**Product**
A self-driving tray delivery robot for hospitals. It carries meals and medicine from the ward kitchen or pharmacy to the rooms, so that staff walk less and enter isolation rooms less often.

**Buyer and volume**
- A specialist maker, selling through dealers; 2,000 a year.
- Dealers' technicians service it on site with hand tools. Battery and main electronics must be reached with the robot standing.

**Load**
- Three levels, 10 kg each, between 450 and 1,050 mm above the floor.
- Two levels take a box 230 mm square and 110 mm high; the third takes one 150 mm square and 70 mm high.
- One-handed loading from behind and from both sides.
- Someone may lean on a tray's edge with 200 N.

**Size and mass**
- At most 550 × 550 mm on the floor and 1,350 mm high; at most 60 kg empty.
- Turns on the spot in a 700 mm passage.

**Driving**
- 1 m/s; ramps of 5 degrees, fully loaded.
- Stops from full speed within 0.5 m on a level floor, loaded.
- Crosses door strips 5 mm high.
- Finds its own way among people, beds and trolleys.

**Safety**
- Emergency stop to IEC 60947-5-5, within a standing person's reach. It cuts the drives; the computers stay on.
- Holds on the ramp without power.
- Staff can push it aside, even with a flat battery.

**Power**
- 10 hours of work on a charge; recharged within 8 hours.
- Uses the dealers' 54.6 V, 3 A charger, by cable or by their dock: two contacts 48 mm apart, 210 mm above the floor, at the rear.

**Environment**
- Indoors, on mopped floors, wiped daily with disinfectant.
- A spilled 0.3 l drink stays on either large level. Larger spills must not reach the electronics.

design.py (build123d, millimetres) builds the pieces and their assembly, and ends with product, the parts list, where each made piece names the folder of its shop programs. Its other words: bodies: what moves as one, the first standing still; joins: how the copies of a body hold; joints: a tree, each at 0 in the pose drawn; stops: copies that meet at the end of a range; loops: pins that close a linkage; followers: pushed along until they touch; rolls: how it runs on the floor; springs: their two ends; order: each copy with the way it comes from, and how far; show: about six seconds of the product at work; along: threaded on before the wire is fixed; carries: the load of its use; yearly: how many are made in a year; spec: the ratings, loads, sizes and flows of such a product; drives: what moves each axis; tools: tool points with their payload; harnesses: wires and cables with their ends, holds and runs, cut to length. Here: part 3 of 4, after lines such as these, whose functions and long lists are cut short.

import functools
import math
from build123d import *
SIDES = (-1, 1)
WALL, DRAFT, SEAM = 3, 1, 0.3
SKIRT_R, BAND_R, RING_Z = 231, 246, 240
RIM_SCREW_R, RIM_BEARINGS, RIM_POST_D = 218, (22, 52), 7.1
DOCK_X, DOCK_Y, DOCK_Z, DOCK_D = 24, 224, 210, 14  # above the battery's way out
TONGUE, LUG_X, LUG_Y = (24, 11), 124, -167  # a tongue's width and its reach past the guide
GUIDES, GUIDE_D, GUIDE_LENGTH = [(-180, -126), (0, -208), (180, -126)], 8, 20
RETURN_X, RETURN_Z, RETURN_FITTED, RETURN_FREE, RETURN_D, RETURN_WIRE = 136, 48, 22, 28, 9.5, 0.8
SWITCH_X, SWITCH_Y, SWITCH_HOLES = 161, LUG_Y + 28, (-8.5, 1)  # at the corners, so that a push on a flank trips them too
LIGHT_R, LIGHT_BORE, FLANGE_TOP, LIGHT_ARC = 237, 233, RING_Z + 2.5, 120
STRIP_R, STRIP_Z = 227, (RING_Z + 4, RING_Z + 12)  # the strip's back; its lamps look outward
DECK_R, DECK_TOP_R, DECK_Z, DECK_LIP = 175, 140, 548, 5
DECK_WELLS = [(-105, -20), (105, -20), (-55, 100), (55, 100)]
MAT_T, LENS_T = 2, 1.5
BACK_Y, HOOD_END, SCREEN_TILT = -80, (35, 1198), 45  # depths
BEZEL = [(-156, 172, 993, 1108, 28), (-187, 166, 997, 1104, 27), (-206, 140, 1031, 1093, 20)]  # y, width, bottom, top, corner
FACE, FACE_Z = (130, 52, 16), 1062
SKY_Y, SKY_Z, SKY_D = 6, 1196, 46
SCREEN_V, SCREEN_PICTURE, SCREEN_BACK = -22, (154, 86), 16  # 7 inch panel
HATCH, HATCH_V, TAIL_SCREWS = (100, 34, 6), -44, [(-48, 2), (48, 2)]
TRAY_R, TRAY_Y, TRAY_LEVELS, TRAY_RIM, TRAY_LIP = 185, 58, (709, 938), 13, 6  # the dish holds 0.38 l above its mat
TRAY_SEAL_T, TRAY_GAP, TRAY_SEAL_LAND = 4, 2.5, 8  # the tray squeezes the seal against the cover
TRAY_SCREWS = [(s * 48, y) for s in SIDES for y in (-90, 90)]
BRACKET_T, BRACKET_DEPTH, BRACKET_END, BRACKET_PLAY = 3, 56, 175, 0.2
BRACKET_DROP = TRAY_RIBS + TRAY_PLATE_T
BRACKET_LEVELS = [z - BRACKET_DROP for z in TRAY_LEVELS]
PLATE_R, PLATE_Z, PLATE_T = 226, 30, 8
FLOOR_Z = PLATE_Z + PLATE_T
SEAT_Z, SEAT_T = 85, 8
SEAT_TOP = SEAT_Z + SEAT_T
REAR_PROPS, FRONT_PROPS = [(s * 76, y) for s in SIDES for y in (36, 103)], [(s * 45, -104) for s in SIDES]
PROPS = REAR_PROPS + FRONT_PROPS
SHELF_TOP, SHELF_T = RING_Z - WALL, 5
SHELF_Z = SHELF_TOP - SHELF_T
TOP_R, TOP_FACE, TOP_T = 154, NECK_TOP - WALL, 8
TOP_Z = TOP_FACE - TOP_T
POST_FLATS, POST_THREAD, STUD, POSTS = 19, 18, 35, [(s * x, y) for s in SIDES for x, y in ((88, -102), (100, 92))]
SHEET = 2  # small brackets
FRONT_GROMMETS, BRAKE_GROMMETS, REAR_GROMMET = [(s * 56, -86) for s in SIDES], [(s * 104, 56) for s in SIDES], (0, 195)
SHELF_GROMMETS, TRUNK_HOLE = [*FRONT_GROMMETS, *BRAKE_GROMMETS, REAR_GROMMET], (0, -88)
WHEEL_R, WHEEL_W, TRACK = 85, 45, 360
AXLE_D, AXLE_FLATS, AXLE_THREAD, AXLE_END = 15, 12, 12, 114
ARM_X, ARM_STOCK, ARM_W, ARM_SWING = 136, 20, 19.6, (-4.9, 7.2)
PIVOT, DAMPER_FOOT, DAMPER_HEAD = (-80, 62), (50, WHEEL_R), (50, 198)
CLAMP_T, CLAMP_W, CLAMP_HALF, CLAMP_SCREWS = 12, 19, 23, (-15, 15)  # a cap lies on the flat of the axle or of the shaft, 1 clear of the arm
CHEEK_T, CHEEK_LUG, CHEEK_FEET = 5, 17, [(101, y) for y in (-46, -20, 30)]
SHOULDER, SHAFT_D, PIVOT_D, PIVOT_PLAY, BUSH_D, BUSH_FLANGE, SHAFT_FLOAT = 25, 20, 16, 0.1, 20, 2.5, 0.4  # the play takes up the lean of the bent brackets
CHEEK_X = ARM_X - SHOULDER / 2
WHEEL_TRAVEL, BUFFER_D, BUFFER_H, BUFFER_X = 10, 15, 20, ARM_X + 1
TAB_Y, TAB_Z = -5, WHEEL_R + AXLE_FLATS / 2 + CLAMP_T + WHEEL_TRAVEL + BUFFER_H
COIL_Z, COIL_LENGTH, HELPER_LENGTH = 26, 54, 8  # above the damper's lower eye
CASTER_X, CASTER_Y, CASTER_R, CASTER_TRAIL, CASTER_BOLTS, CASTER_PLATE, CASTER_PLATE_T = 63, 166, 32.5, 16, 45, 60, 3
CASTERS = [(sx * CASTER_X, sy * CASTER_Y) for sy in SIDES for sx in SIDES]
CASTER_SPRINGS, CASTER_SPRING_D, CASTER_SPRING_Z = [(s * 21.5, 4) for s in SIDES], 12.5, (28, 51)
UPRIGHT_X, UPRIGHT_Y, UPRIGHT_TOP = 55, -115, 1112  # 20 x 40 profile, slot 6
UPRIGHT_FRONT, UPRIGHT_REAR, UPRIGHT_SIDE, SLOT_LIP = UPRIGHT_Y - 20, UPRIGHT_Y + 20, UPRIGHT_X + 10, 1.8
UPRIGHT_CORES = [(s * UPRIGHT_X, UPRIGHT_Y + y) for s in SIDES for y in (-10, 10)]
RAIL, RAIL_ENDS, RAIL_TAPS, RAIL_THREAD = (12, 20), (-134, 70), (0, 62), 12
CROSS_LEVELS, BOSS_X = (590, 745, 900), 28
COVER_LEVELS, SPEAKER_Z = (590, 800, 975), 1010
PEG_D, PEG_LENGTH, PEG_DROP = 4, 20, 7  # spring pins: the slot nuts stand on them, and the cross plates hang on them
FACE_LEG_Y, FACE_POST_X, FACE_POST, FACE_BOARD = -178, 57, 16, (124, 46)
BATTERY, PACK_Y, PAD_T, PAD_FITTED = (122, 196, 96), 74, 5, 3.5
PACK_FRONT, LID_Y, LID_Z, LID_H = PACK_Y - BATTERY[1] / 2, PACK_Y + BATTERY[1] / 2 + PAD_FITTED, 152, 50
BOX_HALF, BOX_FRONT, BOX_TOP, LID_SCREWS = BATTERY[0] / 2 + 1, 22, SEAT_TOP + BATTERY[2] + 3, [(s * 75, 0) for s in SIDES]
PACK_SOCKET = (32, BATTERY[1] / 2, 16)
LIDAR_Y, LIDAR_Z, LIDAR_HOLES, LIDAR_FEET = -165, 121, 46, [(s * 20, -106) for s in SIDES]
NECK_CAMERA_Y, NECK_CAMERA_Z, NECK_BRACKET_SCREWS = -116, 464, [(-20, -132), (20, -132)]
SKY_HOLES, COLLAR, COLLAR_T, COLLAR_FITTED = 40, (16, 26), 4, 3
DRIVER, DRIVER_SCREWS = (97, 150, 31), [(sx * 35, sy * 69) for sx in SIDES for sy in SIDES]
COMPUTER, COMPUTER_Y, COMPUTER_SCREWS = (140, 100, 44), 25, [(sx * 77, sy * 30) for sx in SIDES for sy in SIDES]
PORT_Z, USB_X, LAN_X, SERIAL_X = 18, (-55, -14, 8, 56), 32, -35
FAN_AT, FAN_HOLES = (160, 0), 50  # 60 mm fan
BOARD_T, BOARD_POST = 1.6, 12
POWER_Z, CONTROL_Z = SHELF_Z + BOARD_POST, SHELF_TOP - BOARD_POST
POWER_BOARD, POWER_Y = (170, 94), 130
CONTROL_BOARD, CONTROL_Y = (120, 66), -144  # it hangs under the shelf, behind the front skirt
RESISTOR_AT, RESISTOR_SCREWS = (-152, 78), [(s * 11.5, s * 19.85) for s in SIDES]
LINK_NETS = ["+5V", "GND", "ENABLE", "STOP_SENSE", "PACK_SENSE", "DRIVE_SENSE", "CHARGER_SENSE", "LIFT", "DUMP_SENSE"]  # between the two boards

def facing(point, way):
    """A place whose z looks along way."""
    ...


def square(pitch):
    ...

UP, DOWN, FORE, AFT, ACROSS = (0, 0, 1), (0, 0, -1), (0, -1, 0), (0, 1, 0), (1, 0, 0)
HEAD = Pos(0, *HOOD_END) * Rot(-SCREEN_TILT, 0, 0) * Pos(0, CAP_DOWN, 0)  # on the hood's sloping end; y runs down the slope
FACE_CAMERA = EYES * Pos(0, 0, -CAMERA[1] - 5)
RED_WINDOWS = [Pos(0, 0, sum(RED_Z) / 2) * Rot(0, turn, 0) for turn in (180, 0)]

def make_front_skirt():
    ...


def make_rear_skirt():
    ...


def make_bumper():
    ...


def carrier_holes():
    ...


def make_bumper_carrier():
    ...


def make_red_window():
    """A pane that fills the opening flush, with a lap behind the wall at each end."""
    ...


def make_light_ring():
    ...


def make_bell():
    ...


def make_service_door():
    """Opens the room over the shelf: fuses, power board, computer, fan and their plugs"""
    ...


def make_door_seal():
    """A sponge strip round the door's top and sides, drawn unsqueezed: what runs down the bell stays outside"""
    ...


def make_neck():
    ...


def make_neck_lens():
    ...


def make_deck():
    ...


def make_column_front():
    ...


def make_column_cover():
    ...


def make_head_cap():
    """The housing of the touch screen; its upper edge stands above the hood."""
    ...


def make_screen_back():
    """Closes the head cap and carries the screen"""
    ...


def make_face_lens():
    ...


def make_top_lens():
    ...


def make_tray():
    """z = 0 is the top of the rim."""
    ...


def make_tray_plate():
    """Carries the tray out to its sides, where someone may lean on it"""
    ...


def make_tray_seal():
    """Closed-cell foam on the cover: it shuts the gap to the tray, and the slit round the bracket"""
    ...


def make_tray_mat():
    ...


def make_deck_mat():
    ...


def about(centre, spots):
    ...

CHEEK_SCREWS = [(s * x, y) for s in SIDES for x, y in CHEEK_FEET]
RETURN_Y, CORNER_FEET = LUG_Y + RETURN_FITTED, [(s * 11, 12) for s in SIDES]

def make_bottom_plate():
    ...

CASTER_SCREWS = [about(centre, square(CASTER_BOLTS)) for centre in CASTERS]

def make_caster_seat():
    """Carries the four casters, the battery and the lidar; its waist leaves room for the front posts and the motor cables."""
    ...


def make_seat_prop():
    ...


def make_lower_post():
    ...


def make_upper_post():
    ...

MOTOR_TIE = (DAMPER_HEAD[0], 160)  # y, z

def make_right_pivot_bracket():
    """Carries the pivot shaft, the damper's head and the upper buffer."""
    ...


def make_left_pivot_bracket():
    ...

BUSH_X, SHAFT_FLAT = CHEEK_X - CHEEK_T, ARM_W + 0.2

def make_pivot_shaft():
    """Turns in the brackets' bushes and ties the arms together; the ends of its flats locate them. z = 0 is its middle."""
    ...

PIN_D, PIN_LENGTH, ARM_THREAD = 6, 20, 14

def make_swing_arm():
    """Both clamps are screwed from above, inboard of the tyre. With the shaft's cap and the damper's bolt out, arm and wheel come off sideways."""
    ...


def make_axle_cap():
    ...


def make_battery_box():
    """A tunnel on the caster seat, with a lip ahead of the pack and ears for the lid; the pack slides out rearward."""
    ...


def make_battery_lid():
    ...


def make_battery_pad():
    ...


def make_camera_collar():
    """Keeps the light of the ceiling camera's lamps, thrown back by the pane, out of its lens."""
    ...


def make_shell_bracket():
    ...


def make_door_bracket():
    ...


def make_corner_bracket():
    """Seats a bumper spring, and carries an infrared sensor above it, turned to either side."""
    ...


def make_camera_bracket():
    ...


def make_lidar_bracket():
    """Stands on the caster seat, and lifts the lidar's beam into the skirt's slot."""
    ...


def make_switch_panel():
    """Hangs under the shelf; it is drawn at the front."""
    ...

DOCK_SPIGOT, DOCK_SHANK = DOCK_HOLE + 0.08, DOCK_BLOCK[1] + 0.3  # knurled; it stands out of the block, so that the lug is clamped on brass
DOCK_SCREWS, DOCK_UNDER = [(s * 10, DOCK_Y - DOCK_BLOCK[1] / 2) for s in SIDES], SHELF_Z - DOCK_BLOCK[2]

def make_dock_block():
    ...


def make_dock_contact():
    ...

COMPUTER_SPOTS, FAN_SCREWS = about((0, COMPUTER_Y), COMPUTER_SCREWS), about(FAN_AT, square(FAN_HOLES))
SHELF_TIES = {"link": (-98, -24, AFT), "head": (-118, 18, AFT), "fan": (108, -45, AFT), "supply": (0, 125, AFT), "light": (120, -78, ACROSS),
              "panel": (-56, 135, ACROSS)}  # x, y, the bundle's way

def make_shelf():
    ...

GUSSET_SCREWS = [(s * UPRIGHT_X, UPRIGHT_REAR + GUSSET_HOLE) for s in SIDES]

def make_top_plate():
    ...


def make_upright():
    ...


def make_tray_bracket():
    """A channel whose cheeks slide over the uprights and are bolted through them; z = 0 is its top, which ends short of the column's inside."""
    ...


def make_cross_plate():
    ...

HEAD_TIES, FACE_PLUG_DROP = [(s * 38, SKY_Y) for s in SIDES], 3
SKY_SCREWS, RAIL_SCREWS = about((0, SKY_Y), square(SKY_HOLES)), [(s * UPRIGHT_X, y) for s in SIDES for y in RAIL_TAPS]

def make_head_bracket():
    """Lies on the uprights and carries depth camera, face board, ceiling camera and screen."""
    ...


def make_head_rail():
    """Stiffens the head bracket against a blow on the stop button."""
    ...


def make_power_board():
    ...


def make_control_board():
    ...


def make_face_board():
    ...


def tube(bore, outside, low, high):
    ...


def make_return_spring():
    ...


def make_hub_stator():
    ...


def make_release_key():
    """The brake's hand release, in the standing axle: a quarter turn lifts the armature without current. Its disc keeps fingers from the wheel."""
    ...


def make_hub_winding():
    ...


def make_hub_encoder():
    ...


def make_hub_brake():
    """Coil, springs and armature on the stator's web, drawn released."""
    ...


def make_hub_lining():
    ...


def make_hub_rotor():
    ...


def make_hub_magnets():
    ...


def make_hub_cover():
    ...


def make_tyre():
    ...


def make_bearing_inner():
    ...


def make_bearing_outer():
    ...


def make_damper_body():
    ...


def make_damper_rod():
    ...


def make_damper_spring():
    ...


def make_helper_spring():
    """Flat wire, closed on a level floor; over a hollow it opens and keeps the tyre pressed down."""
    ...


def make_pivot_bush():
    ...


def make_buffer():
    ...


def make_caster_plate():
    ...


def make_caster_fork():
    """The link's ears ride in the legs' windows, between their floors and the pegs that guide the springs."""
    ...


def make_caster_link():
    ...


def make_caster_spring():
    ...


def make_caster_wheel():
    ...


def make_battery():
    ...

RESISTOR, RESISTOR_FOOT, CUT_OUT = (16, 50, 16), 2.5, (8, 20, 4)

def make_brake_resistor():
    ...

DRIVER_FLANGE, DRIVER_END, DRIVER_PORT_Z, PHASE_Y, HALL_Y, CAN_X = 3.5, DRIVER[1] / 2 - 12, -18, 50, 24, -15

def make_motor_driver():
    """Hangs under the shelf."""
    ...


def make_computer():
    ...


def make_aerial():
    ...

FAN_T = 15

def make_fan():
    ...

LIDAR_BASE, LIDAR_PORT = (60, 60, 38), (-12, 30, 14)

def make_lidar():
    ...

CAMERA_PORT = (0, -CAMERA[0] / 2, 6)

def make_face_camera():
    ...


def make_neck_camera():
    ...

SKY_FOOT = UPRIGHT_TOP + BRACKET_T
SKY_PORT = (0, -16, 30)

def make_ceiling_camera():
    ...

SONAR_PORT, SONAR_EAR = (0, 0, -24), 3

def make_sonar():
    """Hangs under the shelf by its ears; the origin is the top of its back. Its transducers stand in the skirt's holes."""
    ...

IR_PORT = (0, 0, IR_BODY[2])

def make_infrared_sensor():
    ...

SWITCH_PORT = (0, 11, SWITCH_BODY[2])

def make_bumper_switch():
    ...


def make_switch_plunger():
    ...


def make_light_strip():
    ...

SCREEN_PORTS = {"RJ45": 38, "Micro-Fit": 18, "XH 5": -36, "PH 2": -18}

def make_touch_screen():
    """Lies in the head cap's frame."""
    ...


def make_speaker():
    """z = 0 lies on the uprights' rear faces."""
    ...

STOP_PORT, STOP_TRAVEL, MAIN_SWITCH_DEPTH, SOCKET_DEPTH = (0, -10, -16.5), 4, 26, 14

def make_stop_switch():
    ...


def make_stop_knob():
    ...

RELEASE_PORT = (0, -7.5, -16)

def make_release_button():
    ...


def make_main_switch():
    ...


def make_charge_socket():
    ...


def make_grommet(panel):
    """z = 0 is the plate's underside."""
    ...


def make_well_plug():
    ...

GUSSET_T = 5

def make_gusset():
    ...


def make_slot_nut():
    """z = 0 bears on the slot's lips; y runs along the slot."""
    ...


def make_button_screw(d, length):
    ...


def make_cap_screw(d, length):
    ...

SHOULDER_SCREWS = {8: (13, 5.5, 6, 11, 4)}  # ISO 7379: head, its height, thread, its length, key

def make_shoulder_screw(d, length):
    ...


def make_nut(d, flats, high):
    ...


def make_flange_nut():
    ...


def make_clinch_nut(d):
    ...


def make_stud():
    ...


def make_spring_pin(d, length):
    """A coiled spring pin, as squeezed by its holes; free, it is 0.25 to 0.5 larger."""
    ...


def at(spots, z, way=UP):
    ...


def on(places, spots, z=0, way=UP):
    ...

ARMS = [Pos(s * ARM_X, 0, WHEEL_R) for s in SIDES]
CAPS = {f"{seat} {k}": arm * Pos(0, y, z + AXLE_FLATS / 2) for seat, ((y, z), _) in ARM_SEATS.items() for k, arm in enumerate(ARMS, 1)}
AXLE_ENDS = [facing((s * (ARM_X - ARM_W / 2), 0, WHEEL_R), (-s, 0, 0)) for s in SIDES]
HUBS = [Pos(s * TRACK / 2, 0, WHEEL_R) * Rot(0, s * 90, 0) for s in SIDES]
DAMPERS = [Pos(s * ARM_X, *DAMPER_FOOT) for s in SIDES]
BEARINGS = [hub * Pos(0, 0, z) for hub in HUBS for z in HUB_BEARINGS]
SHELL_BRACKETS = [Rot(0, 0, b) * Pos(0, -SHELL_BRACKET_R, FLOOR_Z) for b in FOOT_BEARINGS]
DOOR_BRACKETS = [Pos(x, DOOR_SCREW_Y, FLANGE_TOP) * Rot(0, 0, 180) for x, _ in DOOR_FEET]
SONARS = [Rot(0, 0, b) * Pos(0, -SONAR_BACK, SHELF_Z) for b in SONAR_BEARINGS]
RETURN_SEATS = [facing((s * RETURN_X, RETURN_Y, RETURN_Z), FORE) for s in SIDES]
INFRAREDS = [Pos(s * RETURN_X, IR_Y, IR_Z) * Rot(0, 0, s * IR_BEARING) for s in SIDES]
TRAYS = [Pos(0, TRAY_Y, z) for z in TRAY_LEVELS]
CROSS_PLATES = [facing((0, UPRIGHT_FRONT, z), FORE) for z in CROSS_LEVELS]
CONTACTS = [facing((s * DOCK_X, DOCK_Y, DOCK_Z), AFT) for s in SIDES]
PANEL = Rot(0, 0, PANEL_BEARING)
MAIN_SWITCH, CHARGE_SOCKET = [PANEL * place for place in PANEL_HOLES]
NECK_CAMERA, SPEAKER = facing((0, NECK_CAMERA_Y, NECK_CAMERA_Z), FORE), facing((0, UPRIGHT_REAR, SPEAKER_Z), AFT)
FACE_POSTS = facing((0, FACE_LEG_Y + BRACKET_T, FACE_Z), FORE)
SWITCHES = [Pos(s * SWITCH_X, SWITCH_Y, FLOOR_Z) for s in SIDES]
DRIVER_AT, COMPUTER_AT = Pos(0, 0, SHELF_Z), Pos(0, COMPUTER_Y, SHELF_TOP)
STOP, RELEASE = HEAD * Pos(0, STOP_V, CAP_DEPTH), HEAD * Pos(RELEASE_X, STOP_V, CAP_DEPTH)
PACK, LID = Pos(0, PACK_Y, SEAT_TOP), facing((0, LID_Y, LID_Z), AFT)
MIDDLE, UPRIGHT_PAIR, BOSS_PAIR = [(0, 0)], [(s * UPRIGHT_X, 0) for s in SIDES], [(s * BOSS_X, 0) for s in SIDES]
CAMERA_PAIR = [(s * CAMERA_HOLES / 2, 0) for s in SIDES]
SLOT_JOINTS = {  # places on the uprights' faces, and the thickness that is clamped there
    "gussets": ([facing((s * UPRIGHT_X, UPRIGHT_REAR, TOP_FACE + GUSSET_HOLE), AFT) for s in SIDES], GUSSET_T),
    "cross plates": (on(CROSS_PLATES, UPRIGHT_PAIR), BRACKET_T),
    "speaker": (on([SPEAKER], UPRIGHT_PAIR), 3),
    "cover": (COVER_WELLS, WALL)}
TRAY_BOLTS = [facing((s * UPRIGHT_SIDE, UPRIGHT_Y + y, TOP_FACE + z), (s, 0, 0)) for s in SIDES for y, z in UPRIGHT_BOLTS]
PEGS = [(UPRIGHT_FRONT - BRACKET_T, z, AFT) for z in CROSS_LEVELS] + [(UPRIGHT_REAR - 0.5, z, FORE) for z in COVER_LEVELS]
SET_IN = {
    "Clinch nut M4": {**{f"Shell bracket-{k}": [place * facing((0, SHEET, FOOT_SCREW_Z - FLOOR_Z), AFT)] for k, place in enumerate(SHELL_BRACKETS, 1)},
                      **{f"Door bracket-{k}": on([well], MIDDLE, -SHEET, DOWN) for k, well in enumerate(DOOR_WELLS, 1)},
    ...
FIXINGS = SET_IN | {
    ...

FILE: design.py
    "Screw M4x20": {"fan": at(FAN_SCREWS, SHELF_TOP + FAN_T)},
    "Screw M5x8": {job: on(places, MIDDLE, t) for job, (places, t) in SLOT_JOINTS.items() if job != "gussets"},
    "Screw M5x10": {"gussets": on(SLOT_JOINTS["gussets"][0], MIDDLE, GUSSET_T) + at(GUSSET_SCREWS, TOP_FACE + GUSSET_T), "battery": on([LID], LID_SCREWS, SHEET)},
    "Screw M5x12": {"rails": at(RAIL_SCREWS, UPRIGHT_TOP, DOWN), "screen back": on([HEAD], TAIL_SCREWS, SHEET)},
    "Screw M5x20": {"uprights": at(UPRIGHT_CORES, TOP_Z, DOWN)},
    "Screw M5x30": {"tray brackets": on(TRAY_BOLTS, MIDDLE, BRACKET_PLAY + BRACKET_T)},
    "Screw M5x35": {"head bracket": at(UPRIGHT_CORES, SKY_FOOT + RAIL[1])},
    "Screw M6x10": {f"caster {k}": at(spots, SEAT_Z - CASTER_PLATE_T, DOWN) for k, spots in enumerate(CASTER_SCREWS, 1)},
    "Screw M8x20": {"feet": at(PROPS + POSTS, PLATE_Z, DOWN), "seat": at(REAR_PROPS, SEAT_TOP + SHEET) + at(FRONT_PROPS, SEAT_TOP), "top plate": at(POSTS, TOP_FACE)},
    "Cap screw M4x8": {"bracket pegs": RETURN_SEATS, "carrier pegs": [place for place, _ in carrier_holes()],
                       "contacts": on(CONTACTS, MIDDLE, -DOCK_SHANK - 0.8, DOWN)},
    "Cap screw M4x12": {"trays": on(TRAYS, TRAY_SCREWS, -BRACKET_DROP - BRACKET_T, DOWN)},
    "Cap screw M6x12": {"drive": at(CHEEK_SCREWS, FLOOR_Z + CHEEK_T)},
    "Cap screw M6x25": {job: on([cap], [(0, y) for y in CLAMP_SCREWS], CLAMP_T) for job, cap in CAPS.items()},
    "Flange nut M5": {"tray brackets": on(TRAY_BOLTS, MIDDLE, 2 * (UPRIGHT_X - UPRIGHT_SIDE), DOWN)},
    "Slot nut": {job: on(places, MIDDLE, -SLOT_LIP) for job, (places, _) in SLOT_JOINTS.items()},
    "Peg": {level: on([facing((x, y, z - PEG_DROP), way) for x, _ in UPRIGHT_PAIR for y, z, way in PEGS if z == level], MIDDLE, PEG_LENGTH, DOWN)
            for level in CROSS_LEVELS + COVER_LEVELS}}


def placed(places, piece):
    return [place * piece for place in places]


def fixed(name, piece):
    return placed(sum(FIXINGS[name].values(), []), piece)


if __name__ == "__main__":
    assembly = Compound(children=[
        Pos(0, 0, PLATE_Z) * make_bottom_plate(),  # Bottom plate-1
        Pos(0, 0, SEAT_Z) * make_caster_seat(),  # Caster seat-1
        *placed(at(PROPS, FLOOR_Z), make_seat_prop()),  # Seat prop
        *placed(at(POSTS, FLOOR_Z), make_lower_post()),  # Lower post
        *placed(at(POSTS, SHELF_TOP), make_upper_post()),  # Upper post
        *placed(at(POSTS, SHELF_Z + (SHELF_T + STUD) / 2), make_stud()),  # Stud
        Pos(0, 0, SHELF_Z) * make_shelf(),  # Shelf-1
        Pos(0, 0, TOP_Z) * make_top_plate(),  # Top plate-1
        *placed(SHELL_BRACKETS, make_shell_bracket()),  # Shell bracket
        *placed(at(CASTERS, 0), make_caster_plate()),  # Caster plate
        *placed(at(CASTERS, 0), make_caster_fork()),  # Caster fork
        *placed(at(CASTERS, 0), make_caster_link()),  # Caster link
        *placed(on(at(CASTERS, 0), CASTER_SPRINGS, CASTER_SPRING_Z[0]), make_caster_spring()),  # Caster spring
        *placed([Pos(x, y + CASTER_TRAIL, CASTER_R) * Rot(0, 90, 0) for x, y in CASTERS], make_caster_wheel()),  # Caster wheel
        Location() * make_left_pivot_bracket(),  # Left pivot bracket-1
        Location() * make_right_pivot_bracket(),  # Right pivot bracket-1
        *placed(ARMS, make_swing_arm()),  # Swing arm
        *placed(CAPS.values(), make_axle_cap()),  # Axle cap
        *placed(AXLE_ENDS, tube(13, 24, 0, 2.5)),  # Axle washer
        *placed(on(AXLE_ENDS, MIDDLE, 2.5), make_nut(AXLE_THREAD, 18, 6)),  # Axle nut
        *placed([facing((s * BUSH_X, *PIVOT), (-s, 0, 0)) for s in SIDES], make_pivot_bush()),  # Pivot bush
        facing((0, *PIVOT), ACROSS) * make_pivot_shaft(),  # Pivot shaft-1
        *placed([facing((s * (CHEEK_X + SHOULDER), *DAMPER_HEAD), (s, 0, 0)) for s in SIDES], make_shoulder_screw(8, SHOULDER)),  # Damper bolt
        *placed([facing((s * (CHEEK_X - CHEEK_T), *DAMPER_HEAD), (-s, 0, 0)) for s in SIDES], make_nut(6, 10, 5.2)),  # Nut M6
        *placed([facing((s * ARM_X - PIN_LENGTH / 2, *DAMPER_FOOT), ACROSS) for s in SIDES], make_spring_pin(PIN_D, PIN_LENGTH)),  # Damper pin
        *placed(DAMPERS, make_damper_body()),  # Damper body
        *placed(DAMPERS, make_damper_rod()),  # Damper rod
        *placed(on(DAMPERS, MIDDLE, COIL_Z), make_damper_spring()),  # Damper spring
        *placed(on(DAMPERS, MIDDLE, COIL_Z + COIL_LENGTH), make_helper_spring()),  # Helper spring
        *placed([facing((s * BUFFER_X, y, z), way) for s in SIDES for y, z, way in ((0, FLOOR_Z, UP), (TAB_Y, TAB_Z, DOWN))], make_buffer()),  # Buffer
        *placed(HUBS, make_hub_stator()),  # Hub stator
        *placed(HUBS, make_hub_winding()),  # Hub winding
        *placed(HUBS, make_hub_encoder()),  # Hub encoder
        *placed(HUBS, make_hub_brake()),  # Hub brake
        *placed(HUBS, make_hub_lining()),  # Hub lining

        *placed(HUBS, make_release_key()),  # Release key
        *placed(HUBS, make_hub_rotor()),  # Hub rotor
        *placed(HUBS, make_hub_magnets()),  # Hub magnets
        *placed(HUBS, make_hub_cover()),  # Hub cover
        *placed(HUBS, make_tyre()),  # Tyre
        *placed(BEARINGS, make_bearing_inner()),  # Bearing inner ring
        *placed(BEARINGS, make_bearing_outer()),  # Bearing outer ring
        Location() * make_battery_box(),  # Battery box-1
        *placed(on([LID], [(0, s * LID_H / 4) for s in SIDES], -PAD_T), make_battery_pad()),  # Battery pad
        PACK * make_battery(),  # Battery-1
        LID * make_battery_lid(),  # Battery lid-1
        PANEL * make_switch_panel(),  # Switch panel-1
        MAIN_SWITCH * make_main_switch(),  # Main switch-1
        CHARGE_SOCKET * make_charge_socket(),  # Charge socket-1
        *placed(on([MAIN_SWITCH], MIDDLE, -SHEET, DOWN) + on([STOP], MIDDLE, -2.5, DOWN), make_nut(22, 26, 3.5)),  # Panel nut M22
        *placed(on([CHARGE_SOCKET], MIDDLE, -SHEET, DOWN) + on([RELEASE], MIDDLE, -2.5, DOWN), make_nut(16, 19, 3)),  # Panel nut M16
        Pos(0, DOCK_SCREWS[0][1], DOCK_UNDER) * make_dock_block(),  # Dock block-1
        *placed(CONTACTS, make_dock_contact()),  # Dock contact
        *placed(on(CONTACTS, MIDDLE, -DOCK_SHANK, DOWN), tube(4.3, 9, 0, 0.8)),  # Washer M4
        *placed(at(DOCK_SCREWS, DOCK_UNDER, DOWN), make_cap_screw(4, 35)),  # Cap screw M4x35
        Location() * make_bumper_carrier(),  # Bumper carrier-1
        Location() * make_bumper(),  # Bumper-1
        *placed(at(GUIDES, FLOOR_Z + GUIDE_LENGTH), make_shoulder_screw(GUIDE_D, GUIDE_LENGTH)),  # Guide screw
        *placed([Pos(s * RETURN_X, RETURN_Y, FLOOR_Z) for s in SIDES], make_corner_bracket()),  # Corner bracket
        *placed(RETURN_SEATS, make_return_spring()),  # Return spring
        *placed([facing((s * RETURN_X, LUG_Y - WALL, RETURN_Z), FORE) for s in SIDES], make_nut(4, 7, 3.2)),  # Nut M4
        *placed(SWITCHES, make_bumper_switch()),  # Bumper switch
        *placed([facing((s * SWITCH_X, LUG_Y, RETURN_Z), AFT) for s in SIDES], make_switch_plunger()),  # Switch plunger
        Location() * make_lidar_bracket(),  # Lidar bracket-1
        Pos(0, LIDAR_Y, LIDAR_Z) * make_lidar(),  # Lidar-1
        *placed(INFRAREDS, make_infrared_sensor()),  # Infrared sensor
        *placed(SONARS, make_sonar()),  # Sonar
        DRIVER_AT * make_motor_driver(),  # Motor driver-1
        COMPUTER_AT * make_computer(),  # Computer-1
        Pos(-63, COMPUTER_Y + 40, SHELF_TOP + COMPUTER[2]) * make_aerial(),  # Aerial-1
        Pos(*FAN_AT, SHELF_TOP) * make_fan(),  # Fan-1
        Pos(*RESISTOR_AT, SHELF_TOP) * make_brake_resistor(),  # Brake resistor-1
        Pos(0, POWER_Y, POWER_Z) * make_power_board(),  # Power board-1
        Pos(0, CONTROL_Y, CONTROL_Z) * Rot(180, 0, 0) * make_control_board(),  # Control board-1
        *placed(at(SHELF_GROMMETS, SHELF_Z), make_grommet(SHELF_T)),  # Shelf grommet
        Pos(*TRUNK_HOLE, TOP_Z) * make_grommet(TOP_T),  # Trunk grommet-1
        Pos(0, NECK_CAMERA_Y + SHEET, TOP_Z) * Rot(180, 0, 0) * make_camera_bracket(),  # Camera bracket-1
        NECK_CAMERA * make_neck_camera(),  # Neck camera-1
        Location() * make_front_skirt(),  # Front skirt-1
        Rot(0, 0, 180) * make_rear_skirt(),  # Rear skirt-1
        *placed(RED_WINDOWS, make_red_window()),  # Red window
        Location() * make_light_ring(),  # Light ring-1
        Location() * make_light_strip(),  # Light strip-1
        Location() * make_bell(),  # Bell-1
        *placed(DOOR_BRACKETS, make_door_bracket()),  # Door bracket
        Location() * make_service_door(),  # Service door-1
        Location() * make_door_seal(),  # Door seal-1
        Location() * make_neck(),  # Neck-1
        Location() * make_neck_lens(),  # Neck lens-1
        Location() * make_deck(),  # Deck-1
        *placed(at(DECK_WELLS, DECK_Z), make_well_plug()),  # Well plug
        Pos(0, 0, DECK_Z) * make_deck_mat(),  # Deck mat-1
        *placed(at(about((0, UPRIGHT_Y), UPRIGHT_PAIR), TOP_FACE), make_upright()),  # Upright
        *placed(at(about((0, UPRIGHT_REAR), UPRIGHT_PAIR), TOP_FACE), make_gusset()),  # Gusset
        *placed(CROSS_PLATES, make_cross_plate()),  # Cross plate
        *placed([Pos(0, 0, z) for z in BRACKET_LEVELS], make_tray_bracket()),  # Tray bracket
        *placed([Plane.XZ.location * Pos(0, z, -BACK_Y - TRAY_SEAL_T) for z in BRACKET_LEVELS], make_tray_seal()),  # Tray seal
        *placed(on(TRAYS, MIDDLE, -BRACKET_DROP), make_tray_plate()),  # Tray plate
        *placed(TRAYS, make_tray()),  # Tray
        *placed(on(TRAYS, MIDDLE, -TRAY_LIP), make_tray_mat()),  # Tray mat
        Location() * make_head_bracket(),  # Head bracket-1
        *placed(at(UPRIGHT_PAIR, SKY_FOOT), make_head_rail()),  # Head rail
        FACE_CAMERA * make_face_camera(),  # Face camera-1
        FACE_POSTS * Pos(0, 0, FACE_POST) * make_face_board(),  # Face board-1
        Pos(0, SKY_Y, SKY_FOOT) * make_ceiling_camera(),  # Ceiling camera-1
        Pos(0, SKY_Y, SKY_Z - COLLAR_T) * make_camera_collar(),  # Camera collar-1
        SPEAKER * make_speaker(),  # Speaker-1
        Location() * make_column_front(),  # Column front-1
        facing((0, BEZEL[-1][0] + LENS_T, FACE_Z), FORE) * make_face_lens(),  # Face lens-1
        Pos(0, SKY_Y, SKY_Z) * make_top_lens(),  # Top lens-1
        Location() * make_column_cover(),  # Column cover-1
        HEAD * make_screen_back(),  # Screen back-1
        HEAD * make_touch_screen(),  # Touch screen-1
        HEAD * make_head_cap(),  # Head cap-1
        STOP * make_stop_switch(),  # Stop switch-1
        STOP * make_stop_knob(),  # Stop knob-1
        RELEASE * make_release_button(),  # Release button-1
        *fixed("Insert M3x6", tube(3, 4, -6, 0)),  # Insert M3x6
        *fixed("Insert M4x6", tube(4, 5, -6, 0)),  # Insert M4x6
        *fixed("Clinch nut M3", make_clinch_nut(3)),  # Clinch nut M3
        *fixed("Clinch nut M4", make_clinch_nut(4)),  # Clinch nut M4
        *fixed("Clinch nut M5", make_clinch_nut(5)),  # Clinch nut M5
        *fixed("Standoff M4x8", tube(4, RIM_POST_D, 0, RING_Z - SHELF_Z)),  # Standoff M4x8
        *fixed("Standoff M3x12", tube(3, 4.2, 0, BOARD_POST)),  # Standoff M3x12
        *fixed("Standoff M3x16", tube(3, 4.2, 0, FACE_POST)),  # Standoff M3x16
        *fixed("Slot nut", make_slot_nut()),  # Slot nut
        *fixed("Peg", make_spring_pin(PEG_D, PEG_LENGTH)),  # Peg
        *fixed("Flange nut M5", make_flange_nut()),  # Flange nut M5
        *fixed("Screw M3x6", make_button_screw(3, 6)),  # Screw M3x6
        *fixed("Screw M3x8", make_button_screw(3, 8)),  # Screw M3x8
        *fixed("Screw M3x16", make_button_screw(3, 16)),  # Screw M3x16
        *fixed("Screw M3x20", make_button_screw(3, 20)),  # Screw M3x20
        *fixed("Screw M4x8", make_button_screw(4, 8)),  # Screw M4x8
        *fixed("Skirt screw", make_button_screw(4, 8)),  # Skirt screw
        *fixed("Screw M4x10", make_button_screw(4, 10)),  # Screw M4x10
        *fixed("Screw M4x20", make_button_screw(4, 20)),  # Screw M4x20
        *fixed("Screw M5x8", make_button_screw(5, 8)),  # Screw M5x8
        *fixed("Screw M5x10", make_button_screw(5, 10)),  # Screw M5x10
        *fixed("Screw M5x12", make_button_screw(5, 12)),  # Screw M5x12
        *fixed("Screw M5x20", make_button_screw(5, 20)),  # Screw M5x20
        *fixed("Screw M5x30", make_button_screw(5, 30)),  # Screw M5x30
        *fixed("Screw M5x35", make_button_screw(5, 35)),  # Screw M5x35
        *fixed("Screw M6x10", make_button_screw(6, 10)),  # Screw M6x10
        *fixed("Screw M8x20", make_button_screw(8, 20)),  # Screw M8x20
        *fixed("Cap screw M4x8", make_cap_screw(4, 8)),  # Cap screw M4x8
        *fixed("Cap screw M4x12", make_cap_screw(4, 12)),  # Cap screw M4x12
        *fixed("Cap screw M6x12", make_cap_screw(6, 12)),  # Cap screw M6x12
        *fixed("Cap screw M6x25", make_cap_screw(6, 25)),  # Cap screw M6x25
    ])


# ---------------------------------------------------------------- wiring
# Rails
#   48 V    pack, 15 A fuse, main switch: 8.5 A. Socket or dock charge the pack with 54.6 V, 3 A, through diodes and a 5 A fuse.
#           The control board senses either charger, and keeps K1 open while the lead is in the socket. The converters lie behind a time-lag fuse and surge resistors.
#           Electronics 46 W, brakes 4 and driving loaded 25: nine tenths of the pack's 840 Wh last 10 hours, and 12 if it drives half the time.
#   DRIVE   48 V behind K1, a relay for 200 V DC 20 A: 7.5 A, 16 A for seconds. K1's coil runs through the stop button, so that the button cuts both drives;
#           the control board reads DRIVE back. From 56.4 V a chopper puts what the motors return into the brake resistor: pulses of 5.6 A, fused at 2.
#           The control board reads the chopper too, and opens K1 if it stays on; so does the resistor's cut-out, which lies in the coil's loop.
#   BRAKE   48 V from ahead of the main switch: 0.35 A to lift and half of it to hold, fused at 1. The control board lifts the brakes once the driver holds the wheels,
#           and can do so only while K1's coil has current; the release button lifts them while it is held. Without current they hold 2 x 5 N m; loaded, a slope
#           of 5 degrees asks 2 x 3.3. A dead robot is freed by the keys at its sides; before it sets off, the control board tries the brakes against the motors.
#   12 V    one converter for the computer and its USB sensors (2 A, fused at 4), one for the screen and K1 (0.8 A, fused at 2).
#   5 V     converter for control board, sonars, infrared sensors, light and fan: 1.2 A, fused at 2. The control board makes its own 3.3 V.
# Loads and inputs
#   hub motors, with Hall sensors and encoders   dual driver, 15 A a side                    Left motor, Right motor
#   their brakes; the release button             power board J9, J10; J6                     Left motor, Right motor; Trunk
#   dual driver                                  DRIVE, and CAN from the control board       Supply, CAN
#   brake resistor, its cut-out; dock contacts   power board J11, J12; J8                    Resistor, Cut-out; Dock
#   bumper switches, infrared sensors            control board J7, J10                       Left corner, Right corner
#   sonars, light strip, fan                     control board J4 to J6, J8, J9              Sonar 1 to 3, Light, Fan
#   lidar, neck camera                           computer, USB                               Lidar, Neck camera
#   face and ceiling cameras, screen             computer, USB and Ethernet                  Trunk
#   stop button                                  power board J6: K1's coil and a sense pair  Trunk
#   face board, speaker                          screen                                      Trunk

def spot(place, point=(0, 0, 0)):
    return [round(c, 3) + 0 for c in (place * Pos(point)).position]


def end(copy, by, place, point, out, row=ACROSS, **more):
    """A cable's end on a bought unit; point, out and row are in the unit's own frame."""
    turn = Rot(place.orientation)
    by = f"JST {by}" if by[:2] in ("XH", "PH") else by.replace("Micro-Fit", "Micro-Fit 2x2")
    return {"on": copy, "by": by, "at": spot(place, point), "out": spot(turn, out), "row": spot(turn, row), **more}


def plug(board, ref, **more):
    return {"board": f"{board} board-1", "ref": ref, **more}


def port(by, x, **more):
    return end("Computer-1", by, COMPUTER_AT, (x, -COMPUTER[1] / 2, PORT_Z), FORE, **more)


def screen_port(by):
    return end("Touch screen-1", by, HEAD, (SCREEN_PORTS[by], HATCH_V, SCREEN_BACK), DOWN)


def fork(point, along=UP):
    return {"at": point, "along": along}


def tie(copy, point, along=UP, **more):
    return {"tie": copy, **fork(point, along), **more}


def shelf_tie(name, z):
    x, y, along = SHELF_TIES[name]
    return tie("Shelf-1", (x, y, z), along)


def post_tie(level, k, z, d, along=UP):
    """A bundle d across, on the inner side of a post."""
    x, y = POSTS[k - 1]
    return tie(f"{level} post-{k}", (x - math.copysign(POST_FLATS + 3 + d, x) / 2, y, z), along)


COLOURS = ("yellow", "green", "blue", "white", "orange", "violet", "grey")


def cores(a, b, nets, size, amps, first=(1, 1)):
    """Wires from pin to pin, in order: red on a supply, black on ground."""
    colour = lambda k, net: "black" if net == "GND" else "red" if net[0] == "+" or net in ("BAT", "PACK", "DRIVE", "CHARGE", "DOCK") else COLOURS[k]
    return [[net, f"{a}.{first[0] + k}", f"{b}.{first[1] + k}", f"{size} {colour(k, net)}", amps] for k, net in enumerate(nets)]


def harness(name, after, ends, runs, wires=(), holds=None, cables=()):
    return {"name": name, "after": after, "ends": ends, "holds": holds or {}, "runs": runs, "wires": list(wires), "cables": list(cables)}


def covered(cover, *via):
    return {"via": via, "cover": cover}


def usb(a, b):
    return {"kind": "USB cable", "d": 3.5, "from": a, "to": b, "amps": 0.5}


def motor_lead(k, s, hand):
    """Its sleeve is marked 110 from the axle, where the tie grips it: a longer loop would rub on the caster seat."""
    side = lambda by, y: end("Motor driver-1", by, DRIVER_AT, (s * DRIVER[0] / 2, y, DRIVER_PORT_Z), (s, 0, 0), AFT)
    return harness(f"{hand.title()} motor", "@shelf",
                   {"motor": end(f"Hub stator-{k}", "lead", HUBS[k - 1], (0, 0, AXLE_END - TRACK / 2), DOWN), "phases": side("MR30", PHASE_Y), "sensors": side("XH 7", HALL_Y),
                    "brake": plug("Power", f"J{k + 8}", keyed="either socket serves")},
                   [covered("sleeve", "motor", 110, (s * 94, 4, 100), (s * 100, 26, 124), "tie", 55, "fork"), ["fork", 37, "phases"], ["fork", 50, "sensors"],
                    covered("sleeve", "tie", 168, (*BRAKE_GROMMETS[k - 1], SHELF_TOP), (s * 80, 74, 272), "brake")],
                   cores("phases", "motor", [f"{phase}{k}" for phase in "UVW"], "AWG18 silicone", 5)
                   + cores("sensors", "motor", [f"+5V_HALL{k}", "GND", *[f"{net}{k}" for net in ("HALL_U", "HALL_V", "HALL_W", "ENC_A", "ENC_B")]], "AWG28 flex", 0.05, (1, 4))
                   + cores("brake", "motor", ["+48V_BRAKE", "BRAKE"], "AWG26 flex", 0.17, (1, 11)),
                   {"tie": tie(f"{hand.title()} pivot bracket-1", (s * (CHEEK_X - CHEEK_T - 4.2), *MOTOR_TIE)), "fork": fork((s * 92, 42, 205), (-s, 0, 0.4))})


def corner_lead(k, s, hand):
    return harness(f"{hand.title()} corner", "@shelf",
                   {"board": plug("Control", ("J7", "J10")[k - 1], keyed=OWN_SOCKET), "infrared": end(f"Infrared sensor-{k}", "PH 3", INFRAREDS[k - 1], IR_PORT, UP),
                    "switch": end(f"Bumper switch-{k}", "PH 2", SWITCHES[k - 1], SWITCH_PORT, UP)},
                   [covered("sleeve", "board", 72, "post", 85, (s * 88, -122, 134), "fork"), ["fork", 50, "infrared"], ["fork", 105, (s * 160, -134, 105), "switch"]],
                   cores("board", "infrared", ["+5V", f"IR{k}", "GND"], "AWG26", 0.03) + cores("board", "switch", [f"BUMP{k}", "GND"], "AWG26", 0.01, (4, 1)),
                   {"post": post_tie("Lower", 2 * k - 1, 165, 3.5), "fork": fork((s * 120, -146, 126), (s, -0.6, 0))})


def sonar_lead(k, length):
    return harness(f"Sonar {k}", "@shelf", {"board": plug("Control", f"J{k + 3}", keyed=OWN_SOCKET), "sonar": end(f"Sonar-{k}", "PH 4", SONARS[k - 1], SONAR_PORT, AFT)},
                   [["board", length, "sonar"]], cores("board", "sonar", ["+5V", f"TRIG{k}", f"ECHO{k}", "GND"], "AWG26", 0.02))


def through(grommet, dx, dy):
    """The points at which a lead rises through a grommet of the shelf, off its middle."""
    return [(grommet[0] + dx, grommet[1] + dy, z) for z in (SHELF_Z - 10, SHELF_TOP + 4)]


HANDS = ((1, -1, "left"), (2, 1, "right"))  # as seen from the front
ANY_PORT, OWN_SOCKET = "any USB port serves", "each lead reaches only its own socket"
HARNESSES = [
    harness("Supply", "@shelf",
            {"in": plug("Power", "J1"), "loop": plug("Power", "J2", keyed="male"), "out": plug("Power", "J3", keyed="female"), "charge": plug("Power", "J4"),
             "pack": end("Battery-1", "XT60", PACK, PACK_SOCKET, AFT, after="@battery lid"),
             "driver": end("Motor driver-1", "XT30", DRIVER_AT, (0, DRIVER_END, DRIVER_PORT_Z), AFT),
             "switch": end("Main switch-1", "spade 6.3", MAIN_SWITCH, (0, 0, -MAIN_SWITCH_DEPTH), DOWN, pitch=10),
             "socket": end("Charge socket-1", "solder", CHARGE_SOCKET, (0, 0, -SOCKET_DEPTH), DOWN, pitch=6)},
            [["in", 72, "over"], ["loop", 76, "over"], ["out", 66, "over"], ["charge", 80, "over"], covered("braid", "over", 51, "under"), ["under", 78, "tie"],
             ["tie", 57, "driver"], covered("sleeve", "under", 150, "pack"), ["under", 92, "panel"], ["panel", 70, "switch"], ["panel", 110, "socket"]],
            cores("in", "pack", ["GND", "BAT"], "AWG14 silicone", 8.5) + cores("loop", "switch", ["+48V", "PACK"], "AWG16 silicone", 8.5)
            + cores("out", "driver", ["GND", "DRIVE"], "AWG16 silicone", 7.5) + cores("charge", "socket", ["CHARGE", "GND"], "AWG20", 3),
            {"over": fork((0, REAR_GROMMET[1] - 2, 272)), "under": fork((0, REAR_GROMMET[1] - 2, 222)), "tie": shelf_tie("supply", SHELF_Z - 3), "panel": shelf_tie("panel", SHELF_Z - 3.5)}),
    harness("Dock", "Dock contact-2",  # its lugs go on at the bench, under the contacts' screws
            {"board": plug("Power", "J8", after="@shelf"),
             **{hand: end(f"Dock contact-{k}", "ring M4", Pos(s * DOCK_X, DOCK_Y, DOCK_Z), (0, -DOCK_SHANK, 0), (s, 0, 0), FORE) for k, s, hand in HANDS}},
            [covered("sleeve", "fork", 125, through(REAR_GROMMET, 6, 5)[1], (36, 190, 280), "board"), *[["fork", 65 - 4 * s, (s * 40, 196, 212), hand] for _, s, hand in HANDS]],
            cores("board", "left", ["GND"], "AWG20", 3, (2, 1)) + cores("board", "right", ["DOCK"], "AWG20", 3), {"fork": fork(through(REAR_GROMMET, 4, 7)[0])}),
    *[motor_lead(*hand) for hand in HANDS],
    harness("Resistor", "@shelf", {"board": plug("Power", "J11"), "resistor": end("Brake resistor-1", "lead", Pos(*RESISTOR_AT, SHELF_TOP), (0, RESISTOR[1] / 2, RESISTOR[2] / 2), AFT)},
            [covered("twisted", "board", 145, "resistor")], cores("board", "resistor", ["DUMP_FEED", "DUMP"], "AWG18 silicone", 1)),
    harness("Cut-out", "@shelf", {"board": plug("Power", "J12"),
                                  "switch": end("Brake resistor-1", "lead", Pos(*RESISTOR_AT, SHELF_TOP), (0, CUT_OUT[1] / 2, RESISTOR[2] + CUT_OUT[2] / 2), AFT)},
            [covered("twisted", "board", 120, "switch")], cores("board", "switch", ["+12V", "STOP_LOOP"], "AWG24 silicone", 0.12)),
    harness("Computer supply", "@shelf", {"board": plug("Power", "J5"), "computer": end("Computer-1", "Micro-Fit", COMPUTER_AT, (COMPUTER[0] / 2, 0, PORT_Z), ACROSS, AFT)},
            [covered("twisted", "board", 128, (82, 75, 280), (98, 38, 260), "computer")], cores("board", "computer", ["+12V_PC", "GND"], "AWG20", 2)),
    harness("Link", "@shelf", {"power": plug("Power", "J7"), "control": plug("Control", "J1")},
            [covered("braid", "control", 172, (-48, -102, 192), *through(FRONT_GROMMETS[0], -5, 1), "tie", 149, (-80, 62, 264), "power")],
            cores("power", "control", LINK_NETS[:2], "AWG24", 1.2) + cores("power", "control", LINK_NETS[2:], "AWG26", 0.01, (3, 3)),
            {"tie": shelf_tie("link", SHELF_TOP + 3)}),
    harness("CAN", "@shelf", {"board": plug("Control", "J2"), "driver": end("Motor driver-1", "XH 3", DRIVER_AT, (CAN_X, -DRIVER_END, DRIVER_PORT_Z), FORE)},
            [covered("twisted", "board", 65, "driver")], cores("board", "driver", ["CANH", "CANL", "GND"], "AWG26", 0.05)),
    harness("Serial", "@shelf", {"board": plug("Control", "J3", keyed="pin to pin, so either way round"), "computer": port("PH 3", SERIAL_X)},
            [covered("twisted", "board", 150, (-32, -98, 200), *through(FRONT_GROMMETS[0], 5, 3), "computer")], cores("board", "computer", ["TX>RX", "RX>TX", "GND"], "AWG26", 0.02)),
    *[sonar_lead(k, length) for k, length in enumerate((95, 36, 95), 1)],
    *[corner_lead(*hand) for hand in HANDS],
    harness("Lidar", "@shelf", {"computer": port("USB-A", USB_X[0], keyed=ANY_PORT), "lidar": end("Lidar-1", "USB-C", Pos(0, LIDAR_Y, LIDAR_Z), LIDAR_PORT, AFT)},
            [["computer", 175, (-55, -90, 234), (-52, -86, 205), (-18, -88, 165), "lidar"]], cables=[usb("computer", "lidar")]),
    harness("Fan", "@shelf", {"board": plug("Control", "J9"), "fan": end("Fan-1", "lead", Pos(*FAN_AT, SHELF_TOP), (-30, -15, 5), (-1, 0, 0), AFT)},
            [covered("twisted", "board", 148, (50, -102, 202), *through(FRONT_GROMMETS[1], 4, 3), "tie", 45, "fan")],
            cores("board", "fan", ["+5V", "FAN"], "AWG26", 0.25), {"tie": shelf_tie("fan", SHELF_TOP + 1.5)}),
    harness("Light", "@light", {"board": plug("Control", "J8"), "strip": end("Light strip-1", "lead", Rot(0, 0, LIGHT_ARC / 2), (0, -STRIP_R - 1.2, sum(STRIP_Z) / 2), ACROSS, UP)},
            [covered("twisted", "board", 158, (36, -102, 200), *through(FRONT_GROMMETS[1], -2, -4), (90, -78, 250), "tie", 98, "strip")],
            cores("board", "strip", ["+5V", "STRIP"], "AWG24", 0.75), {"tie": shelf_tie("light", SHELF_TOP + 1.8)}),
    harness("Neck camera", "@column frame", {"computer": port("USB-A", USB_X[3], keyed=ANY_PORT), "camera": end("Neck camera-1", "USB-C", NECK_CAMERA, CAMERA_PORT, FORE)},
            [["computer", 115, "tie", 135, "camera"]], holds={"tie": post_tie("Upper", 3, 338, 3.5)}, cables=[usb("computer", "camera")]),
    harness("Trunk", "@column frame",
            {"board": plug("Power", "J6"), "usb1": port("USB-A", USB_X[1], keyed=ANY_PORT), "usb2": port("USB-A", USB_X[2], keyed=ANY_PORT), "lan": port("RJ45", LAN_X),
             "camera": end("Face camera-1", "USB-C", FACE_CAMERA, CAMERA_PORT, FORE, after="@head"), "face": plug("Face", "J1", after="@head"),
             "sky": end("Ceiling camera-1", "USB-C", Pos(0, SKY_Y, SKY_FOOT), SKY_PORT, FORE, after="@head"),
             "speaker": end("Speaker-1", "lead", SPEAKER, (-25, -18, -3), FORE, after="Speaker-1"), "stop": end("Stop switch-1", "PH 4", STOP, STOP_PORT, FORE),
             "release": end("Release button-1", "XH 2", RELEASE, RELEASE_PORT, FORE),
             "net": screen_port("RJ45"), "supply": screen_port("Micro-Fit"), "lamps": screen_port("XH 5"), "audio": screen_port("PH 2")},
            [covered("braid", "board", 160, (-118, 112, 262), "shelf", 170, "post", 100, "foot"), ["usb1", 130, "foot"], ["usb2", 130, "foot"], ["lan", 135, "foot"],
             covered("braid", "foot", 240, (*TRUNK_HOLE, TOP_FACE - 4), "cross1", 156, "cross2", 156, "cross3", 142, "head"), ["cross3", 105, "camera"],
             ["head", 160, (0, -85, 1122), "sky"], ["head", 185, (24, -72, 1116), "right"], ["right", 90, "net"], ["right", 115, "supply"],
             ["head", 70, "brow"], ["brow", 100, "face"], ["brow", 75, "speaker"], covered("braid", "brow", 120, (-28, -58, 1120), "left"),
             ["left", 125, "lamps"], ["left", 130, "audio"], covered("sleeve", "left", 235, spot(HEAD, (0, HATCH_V, 0)), spot(HEAD, (-30, 5, 9)), "stop"),
             covered("sleeve", "left", 235, spot(HEAD, (-7, HATCH_V, 0)), spot(HEAD, (-62, 0, 9)), "release")],
            cores("board", "supply", ["+12V", "GND"], "AWG22", 0.7) + cores("board", "stop", ["STOP_LOOP", "COIL", "STOP_SENSE", "GND"], "AWG24", 0.12, (3, 1))
            + cores("board", "release", ["RELEASE", "GND"], "AWG24", 0.35, (7, 1))
            + cores("lamps", "face", ["+5V", "DATA", "CLOCK", "LATCH", "GND"], "AWG26", 0.15) + cores("audio", "speaker", ["SOUND_P", "SOUND_N"], "AWG26", 0.6),
            {"shelf": shelf_tie("head", SHELF_TOP + 3.3), "post": post_tie("Upper", 1, 312, 6), "foot": fork((*TRUNK_HOLE, 360)),
             "head": fork((0, -122, 1040)), "brow": fork((-18, -100, 1096), (0, 1, 1)),
             **{f"cross{k}": tie(f"Cross plate-{k}", (0, UPRIGHT_FRONT + 5.5, z), after=f"Cross plate-{k}") for k, z in enumerate(CROSS_LEVELS, 1)},
             **{hand: tie("Head bracket-1", (*HEAD_TIES[k - 1], SKY_FOOT + 3.3), AFT, after="@head") for k, _, hand in HANDS}},
            [usb("usb1", "camera"), usb("usb2", "sky"), {"kind": "Cat6 slim patch cable", "d": 3.8, "from": "lan", "to": "net"}])]


# ---------------------------------------------------------------- the product

WHITE, BLUE, SLATE, SMOKED = "#f4f3f1 paint", "#178bc4 paint", "#46536e plastic", "#0b0b12 plastic"
STEEL, THIN_STEEL, BENT, BAR = "mild steel S235", "steel DC01", "aluminium 5052-H32", "aluminium 6061-T6"
MADE = [
    ("ABS", WHITE, ["Front skirt", "Rear skirt", "Bumper carrier", "Deck", "Column front", "Column cover", "Head cap", "Tray"]),
    ("ABS", BLUE, ["Bell", "Service door", "Neck"]), ("PC", "#2457ff plastic", ["Light ring"]), ("rubber EPDM", "black rubber", ["Bumper"]),
    ("acrylic", "#5c1420 plastic", ["Red window"]), ("acrylic", SMOKED, ["Neck lens", "Face lens", "Top lens"]),
    ("silicone", SLATE, ["Tray mat", "Deck mat"]), ("foam", "black rubber", ["Battery pad", "Camera collar", "Tray seal"]),
    (STEEL, "black paint", ["Bottom plate", "Caster seat"]), (STEEL, WHITE, ["Tray bracket"]),
    (STEEL, "zinc steel", ["Left pivot bracket", "Right pivot bracket", "Swing arm"]),
    ("structural steel S355", "zinc steel", ["Axle cap"]), ("steel C45", "zinc steel", ["Pivot shaft"]),
    (THIN_STEEL, "zinc steel", ["Battery box", "Battery lid", "Shell bracket", "Door bracket", "Corner bracket", "Camera bracket"]),
    (THIN_STEEL, "black paint", ["Lidar bracket", "Switch panel"]),
    ("free-cutting steel 11SMnPb30", "zinc steel", ["Seat prop", "Lower post", "Upper post"]),
    (BAR, "aluminium", ["Shelf", "Top plate", "Head rail", "Tray plate"]), ("aluminium 6063-T6", "aluminium", ["Upright"]),
    (BENT, "aluminium", ["Cross plate", "Head bracket"]), (BENT, WHITE, ["Screen back"]),
    ("acetal (POM)", "black plastic", ["Dock block"]), ("brass C360", "nickel", ["Dock contact"]), ("stainless steel 304", "stainless steel", ["Return spring"]),
    ("FR4", "green plastic", ["Power board", "Control board"]), ("FR4", "black plastic", ["Face board"])]
PITCH = {3: 0.5, 4: 0.7, 5: 0.8, 6: 1, 8: 1.25, 12: 1.75, 16: 1, 22: 1}
HUB = ("brushless hub motor 170 x 45, 48 V 150 W, 5.5 N m rated, 12 N m peak, with spring-applied 5 N m brake and its latching hand release, Hall sensors, "
       "1024-line encoder and two sealed 6202")
DAMPER = "coil-over shock absorber, 125 mm eye to eye, 30 mm stroke, spring 12 N/mm, free length 56 mm, with a helper spring that closes over 24 mm at 24 N"  # it works between 97 and 124
CASTER = "spring-loaded swivel castor 65 mm, 85 mm high as loaded, 10 mm travel, two springs 40 N/mm, free length 25 mm, ball race, polyurethane tread, 50 kg"
PLUNGER_SWITCH = "plunger limit switch 1 NC, 30 V 1 A, opens after 1.5 of 7 mm travel, spring return"
STOP_BUTTON = "emergency stop button 22 mm, latching, 2 NC, 30 V 2 A, to IEC 60947-5-5"


def thread(d, top, low, spot=(0, 0), male=False):
    return {"male": male, "d": d, "pitch": PITCH[d], "from": [*spot, top], "to": [*spot, low]}


def unit(name, material, finish, grams, threads=()):
    return {"bought": name, "material": material, "finish": finish, "grams": grams, **({"threads": list(threads)} if threads else {})}


def shoulder_screw(d, length, grams):
    size, reach = SHOULDER_SCREWS[d][2:4]
    return unit(f"shoulder screw ISO 7379 {d} x {length}, M{size}", "steel", "blackened steel", grams, [thread(size, -length, -length - reach, male=True)])


BOUGHT = {
    "Hub stator": unit(HUB, "steel", "steel", 735, [thread(AXLE_THREAD, ARM_X - ARM_W / 2 - TRACK / 2, AXLE_END - TRACK / 2, male=True)]),
    "Hub winding": unit(HUB, "copper", "copper", 420), "Hub encoder": unit(HUB, "FR4", "green plastic", 15),
    "Hub brake": unit(HUB, "steel", "blackened steel", 340), "Hub lining": unit(HUB, "bakelite", "black plastic", 8), "Release key": unit(HUB, "steel", "zinc steel", 70),
    "Hub rotor": unit(HUB, "steel", "black paint", 1150), "Hub magnets": unit(HUB, "steel", "nickel", 150), "Hub cover": unit(HUB, "aluminium", "aluminium", 145),
    "Tyre": unit(HUB, "rubber", "black rubber", 450), "Bearing inner ring": unit(HUB, "steel", "steel", 15), "Bearing outer ring": unit(HUB, "steel", "steel", 30),
    "Damper body": unit(DAMPER, "aluminium", "black paint", 50), "Damper rod": unit(DAMPER, "steel", "chrome", 40), "Damper spring": unit(DAMPER, "spring steel", "red paint", 37),
    "Helper spring": unit(DAMPER, "spring steel", "blackened steel", 12),
    "Caster plate": unit(CASTER, "steel", "zinc steel", 150), "Caster fork": unit(CASTER, "steel", "zinc steel", 115), "Caster wheel": unit(CASTER, "PA6", "grey plastic", 110),
    "Caster link": unit(CASTER, "steel", "zinc steel", 30), "Caster spring": unit(CASTER, "spring steel", "red paint", 9),
    "Pivot bush": unit("flanged plain bush 16 x 20 x 7.5, bronze", "phosphor bronze", "bronze", 10),
    "Damper bolt": shoulder_screw(8, SHOULDER, 18), "Guide screw": shoulder_screw(GUIDE_D, GUIDE_LENGTH, 16),
    "Buffer": unit("conical rubber buffer 15 x 20 with M4 stud", "rubber", "black rubber", 6, [thread(4, 0, -5, male=True)]),
    "Damper pin": unit(f"coiled spring pin ISO 8750 {PIN_D} x {PIN_LENGTH}", "spring steel", "blackened steel", 2.8),
    "Peg": unit(f"coiled spring pin ISO 8750 {PEG_D} x {PEG_LENGTH}", "spring steel", "blackened steel", 1.3),
    "Door seal": unit("self-adhesive closed-cell EPDM sponge strip 3 x 6, 500 mm", "foam", "black rubber", 1.5),
    "Well plug": unit("tapered silicone plug 16 x 18 x 10", "silicone", "white rubber", 2.6),
    "Brake resistor": unit("wirewound resistor 10 ohm 50 W in an aluminium case, with a thermal cut-out (NC, 120 C) and leads", "aluminium", "aluminium", 36),
    "Battery": unit("lithium-ion battery pack 13S5P, 48 V 17.5 Ah, with protection board, thermistor and XT60 socket", "PVC", "blue plastic", 4800),
    "Motor driver": unit("dual hub servo driver 24 to 58 V, 2 x 15 A, CAN, with soft start", "aluminium", "black paint", 550),

    **{name: unit("fanless navigation computer 12 V 14 W with inertial sensor and 2.4 GHz aerial", material, finish, grams)
       for name, material, finish, grams in (("Computer", "aluminium", "dark grey paint", 900), ("Aerial", "ABS", "black plastic", 12))},
    "Fan": unit("axial fan 60 x 15, 5 V 1.2 W", "PBT-GF30", "black plastic", 40),
    "Lidar": unit("2D lidar, 20 m, USB 5 V 2.5 W", "PC", "black plastic", 190, [thread(3, 0, 7, q) for q in square(LIDAR_HOLES)]),
    "Face camera": unit("depth camera 90 mm, USB 5 V 2 W", "aluminium", "black paint", 75, [thread(3, 0, 6, q) for q in CAMERA_PAIR]),
    "Neck camera": unit("wide stereo camera 112 mm, USB 5 V 2 W", "aluminium", "black paint", 105, [thread(3, 0, 6, q) for q in CAMERA_PAIR]),
    "Ceiling camera": unit("infrared ceiling-label camera with lamp ring, 120 degrees, USB 5 V 2.5 W", "aluminium", "black paint", 140),
    "Sonar": unit("ultrasonic range sensor 40 kHz with 10 mm transducers, 5 V 0.1 W", "ABS", "black plastic", 30),
    "Infrared sensor": unit("infrared obstacle sensor 5 V 0.15 W, NPN", "PBT-GF30", "black plastic", 15),
    "Bumper switch": unit(PLUNGER_SWITCH, "PBT-GF30", "black plastic", 8), "Switch plunger": unit(PLUNGER_SWITCH, "acetal (POM)", "red plastic", 0.2),
    "Light strip": unit("blue LED strip 5 V 3.6 W, self-adhesive, 475 mm", "silicone", "#30c0ff plastic", 14),
    "Touch screen": unit("7 inch touch panel computer 12 V 7 W with audio amplifier", "glass", "black plastic", 480),
    "Speaker": unit("box speaker 8 ohm 3 W", "ABS", "black plastic", 55),
    "Stop switch": unit(STOP_BUTTON, "PA6", "yellow plastic", 25, [thread(22, 0, -12, male=True)]), "Stop knob": unit(STOP_BUTTON, "PA6", "red plastic", 8),
    "Main switch": unit("latching main switch 22 mm, 60 V DC 20 A", "stainless steel 304", "stainless steel", 40, [thread(22, 0, -14, male=True)]),
    "Release button": unit("momentary push button 16 mm, 60 V DC 2 A", "stainless steel 304", "stainless steel", 15, [thread(16, 0, -11, male=True)]),
    "Charge socket": unit("GX16 panel socket, 2 pins, 125 V 7 A", "zinc", "nickel", 12, [thread(16, 0, -14, male=True)]),
    "Panel nut M22": unit("panel nut M22x1", "brass", "nickel", 6, [thread(22, 0, 3.5)]), "Panel nut M16": unit("panel nut M16x1", "brass", "nickel", 3, [thread(16, 0, 3)]),
    "Shelf grommet": unit("rubber grommet 22 x 28 for 5 mm plate", "rubber", "black rubber", 3),
    "Trunk grommet": unit("rubber grommet 22 x 28 for 8 mm plate", "rubber", "black rubber", 4),
    "Gusset": unit("die-cast corner bracket 20 x 40 x 40 for slot 6 profile", "aluminium", "aluminium", 29),
    "Slot nut": unit("T-slot nut M5 for slot 6, with spring ball", "steel", "zinc steel", 2, [thread(5, 0, -3.4)]),
    "Flange nut M5": unit("serrated flange nut DIN 6923 M5", "steel", "zinc steel", 1.8, [thread(5, 0, 5)]),
    "Skirt screw": {"bought": "ISO7380 M4x8", "finish": WHITE},
    **{name: {"bought": standard} for name, standard in {
        "Stud": f"ISO4026 M8x{STUD}", "Axle nut": f"ISO4035 M{AXLE_THREAD}", "Axle washer": f"ISO7089 M{AXLE_THREAD}",
        "Nut M6": "ISO4032 M6", "Nut M4": "ISO4032 M4", "Washer M4": "ISO7089 M4", "Cap screw M4x35": "ISO4762 M4x35",
        **{name: f"{name.split()[0].upper()} {name.split()[-1]}" for name in SET_IN},
        **{name: name.replace("Cap screw", "ISO4762").replace("Screw", "ISO7380") for name in FIXINGS if "crew M" in name}}.items()}}


def copies(name, *numbers):
    return [f"{name}-{k}" for k in numbers]


def every(name, count):
    return copies(name, *range(1, count + 1))


def holding(name, job):
    """The copies of a standard part that hold one thing, with their places."""
    jobs = [(key, place) for key, places in FIXINGS[name].items() for place in places]
    return {f"{name}-{k}": place for k, (key, place) in enumerate(jobs, 1) if key == job}


def look(place):
    return tuple(round(c, 4) + 0 for c in Plane(place).z_dir)


def put(names, way=UP, travel=60):
    return {"put": [names] if isinstance(names, str) else list(names), "from": list(way), "travel": travel}


def drive_in(name, job, travel=25):
    """One step for each way that the job's screws point."""
    screws = holding(name, job)
    return [put([n for n, place in screws.items() if look(place) == way], way, travel) for way in dict.fromkeys(map(look, screws.values()))]


def built(name, steps, way=UP, travel=100):
    return [{"group": name, "steps": steps}, put("@" + name, way, travel)]


def threaded(host):
    """The first steps of a group: a copy, and the threads that are set into it."""
    return [{"put": [host]}, *[step for name in SET_IN for step in drive_in(name, host, 20)]]


def brackets(name, count):
    return [step for host in every(name, count) for step in built(host.lower().replace("-", " "), threaded(host))]
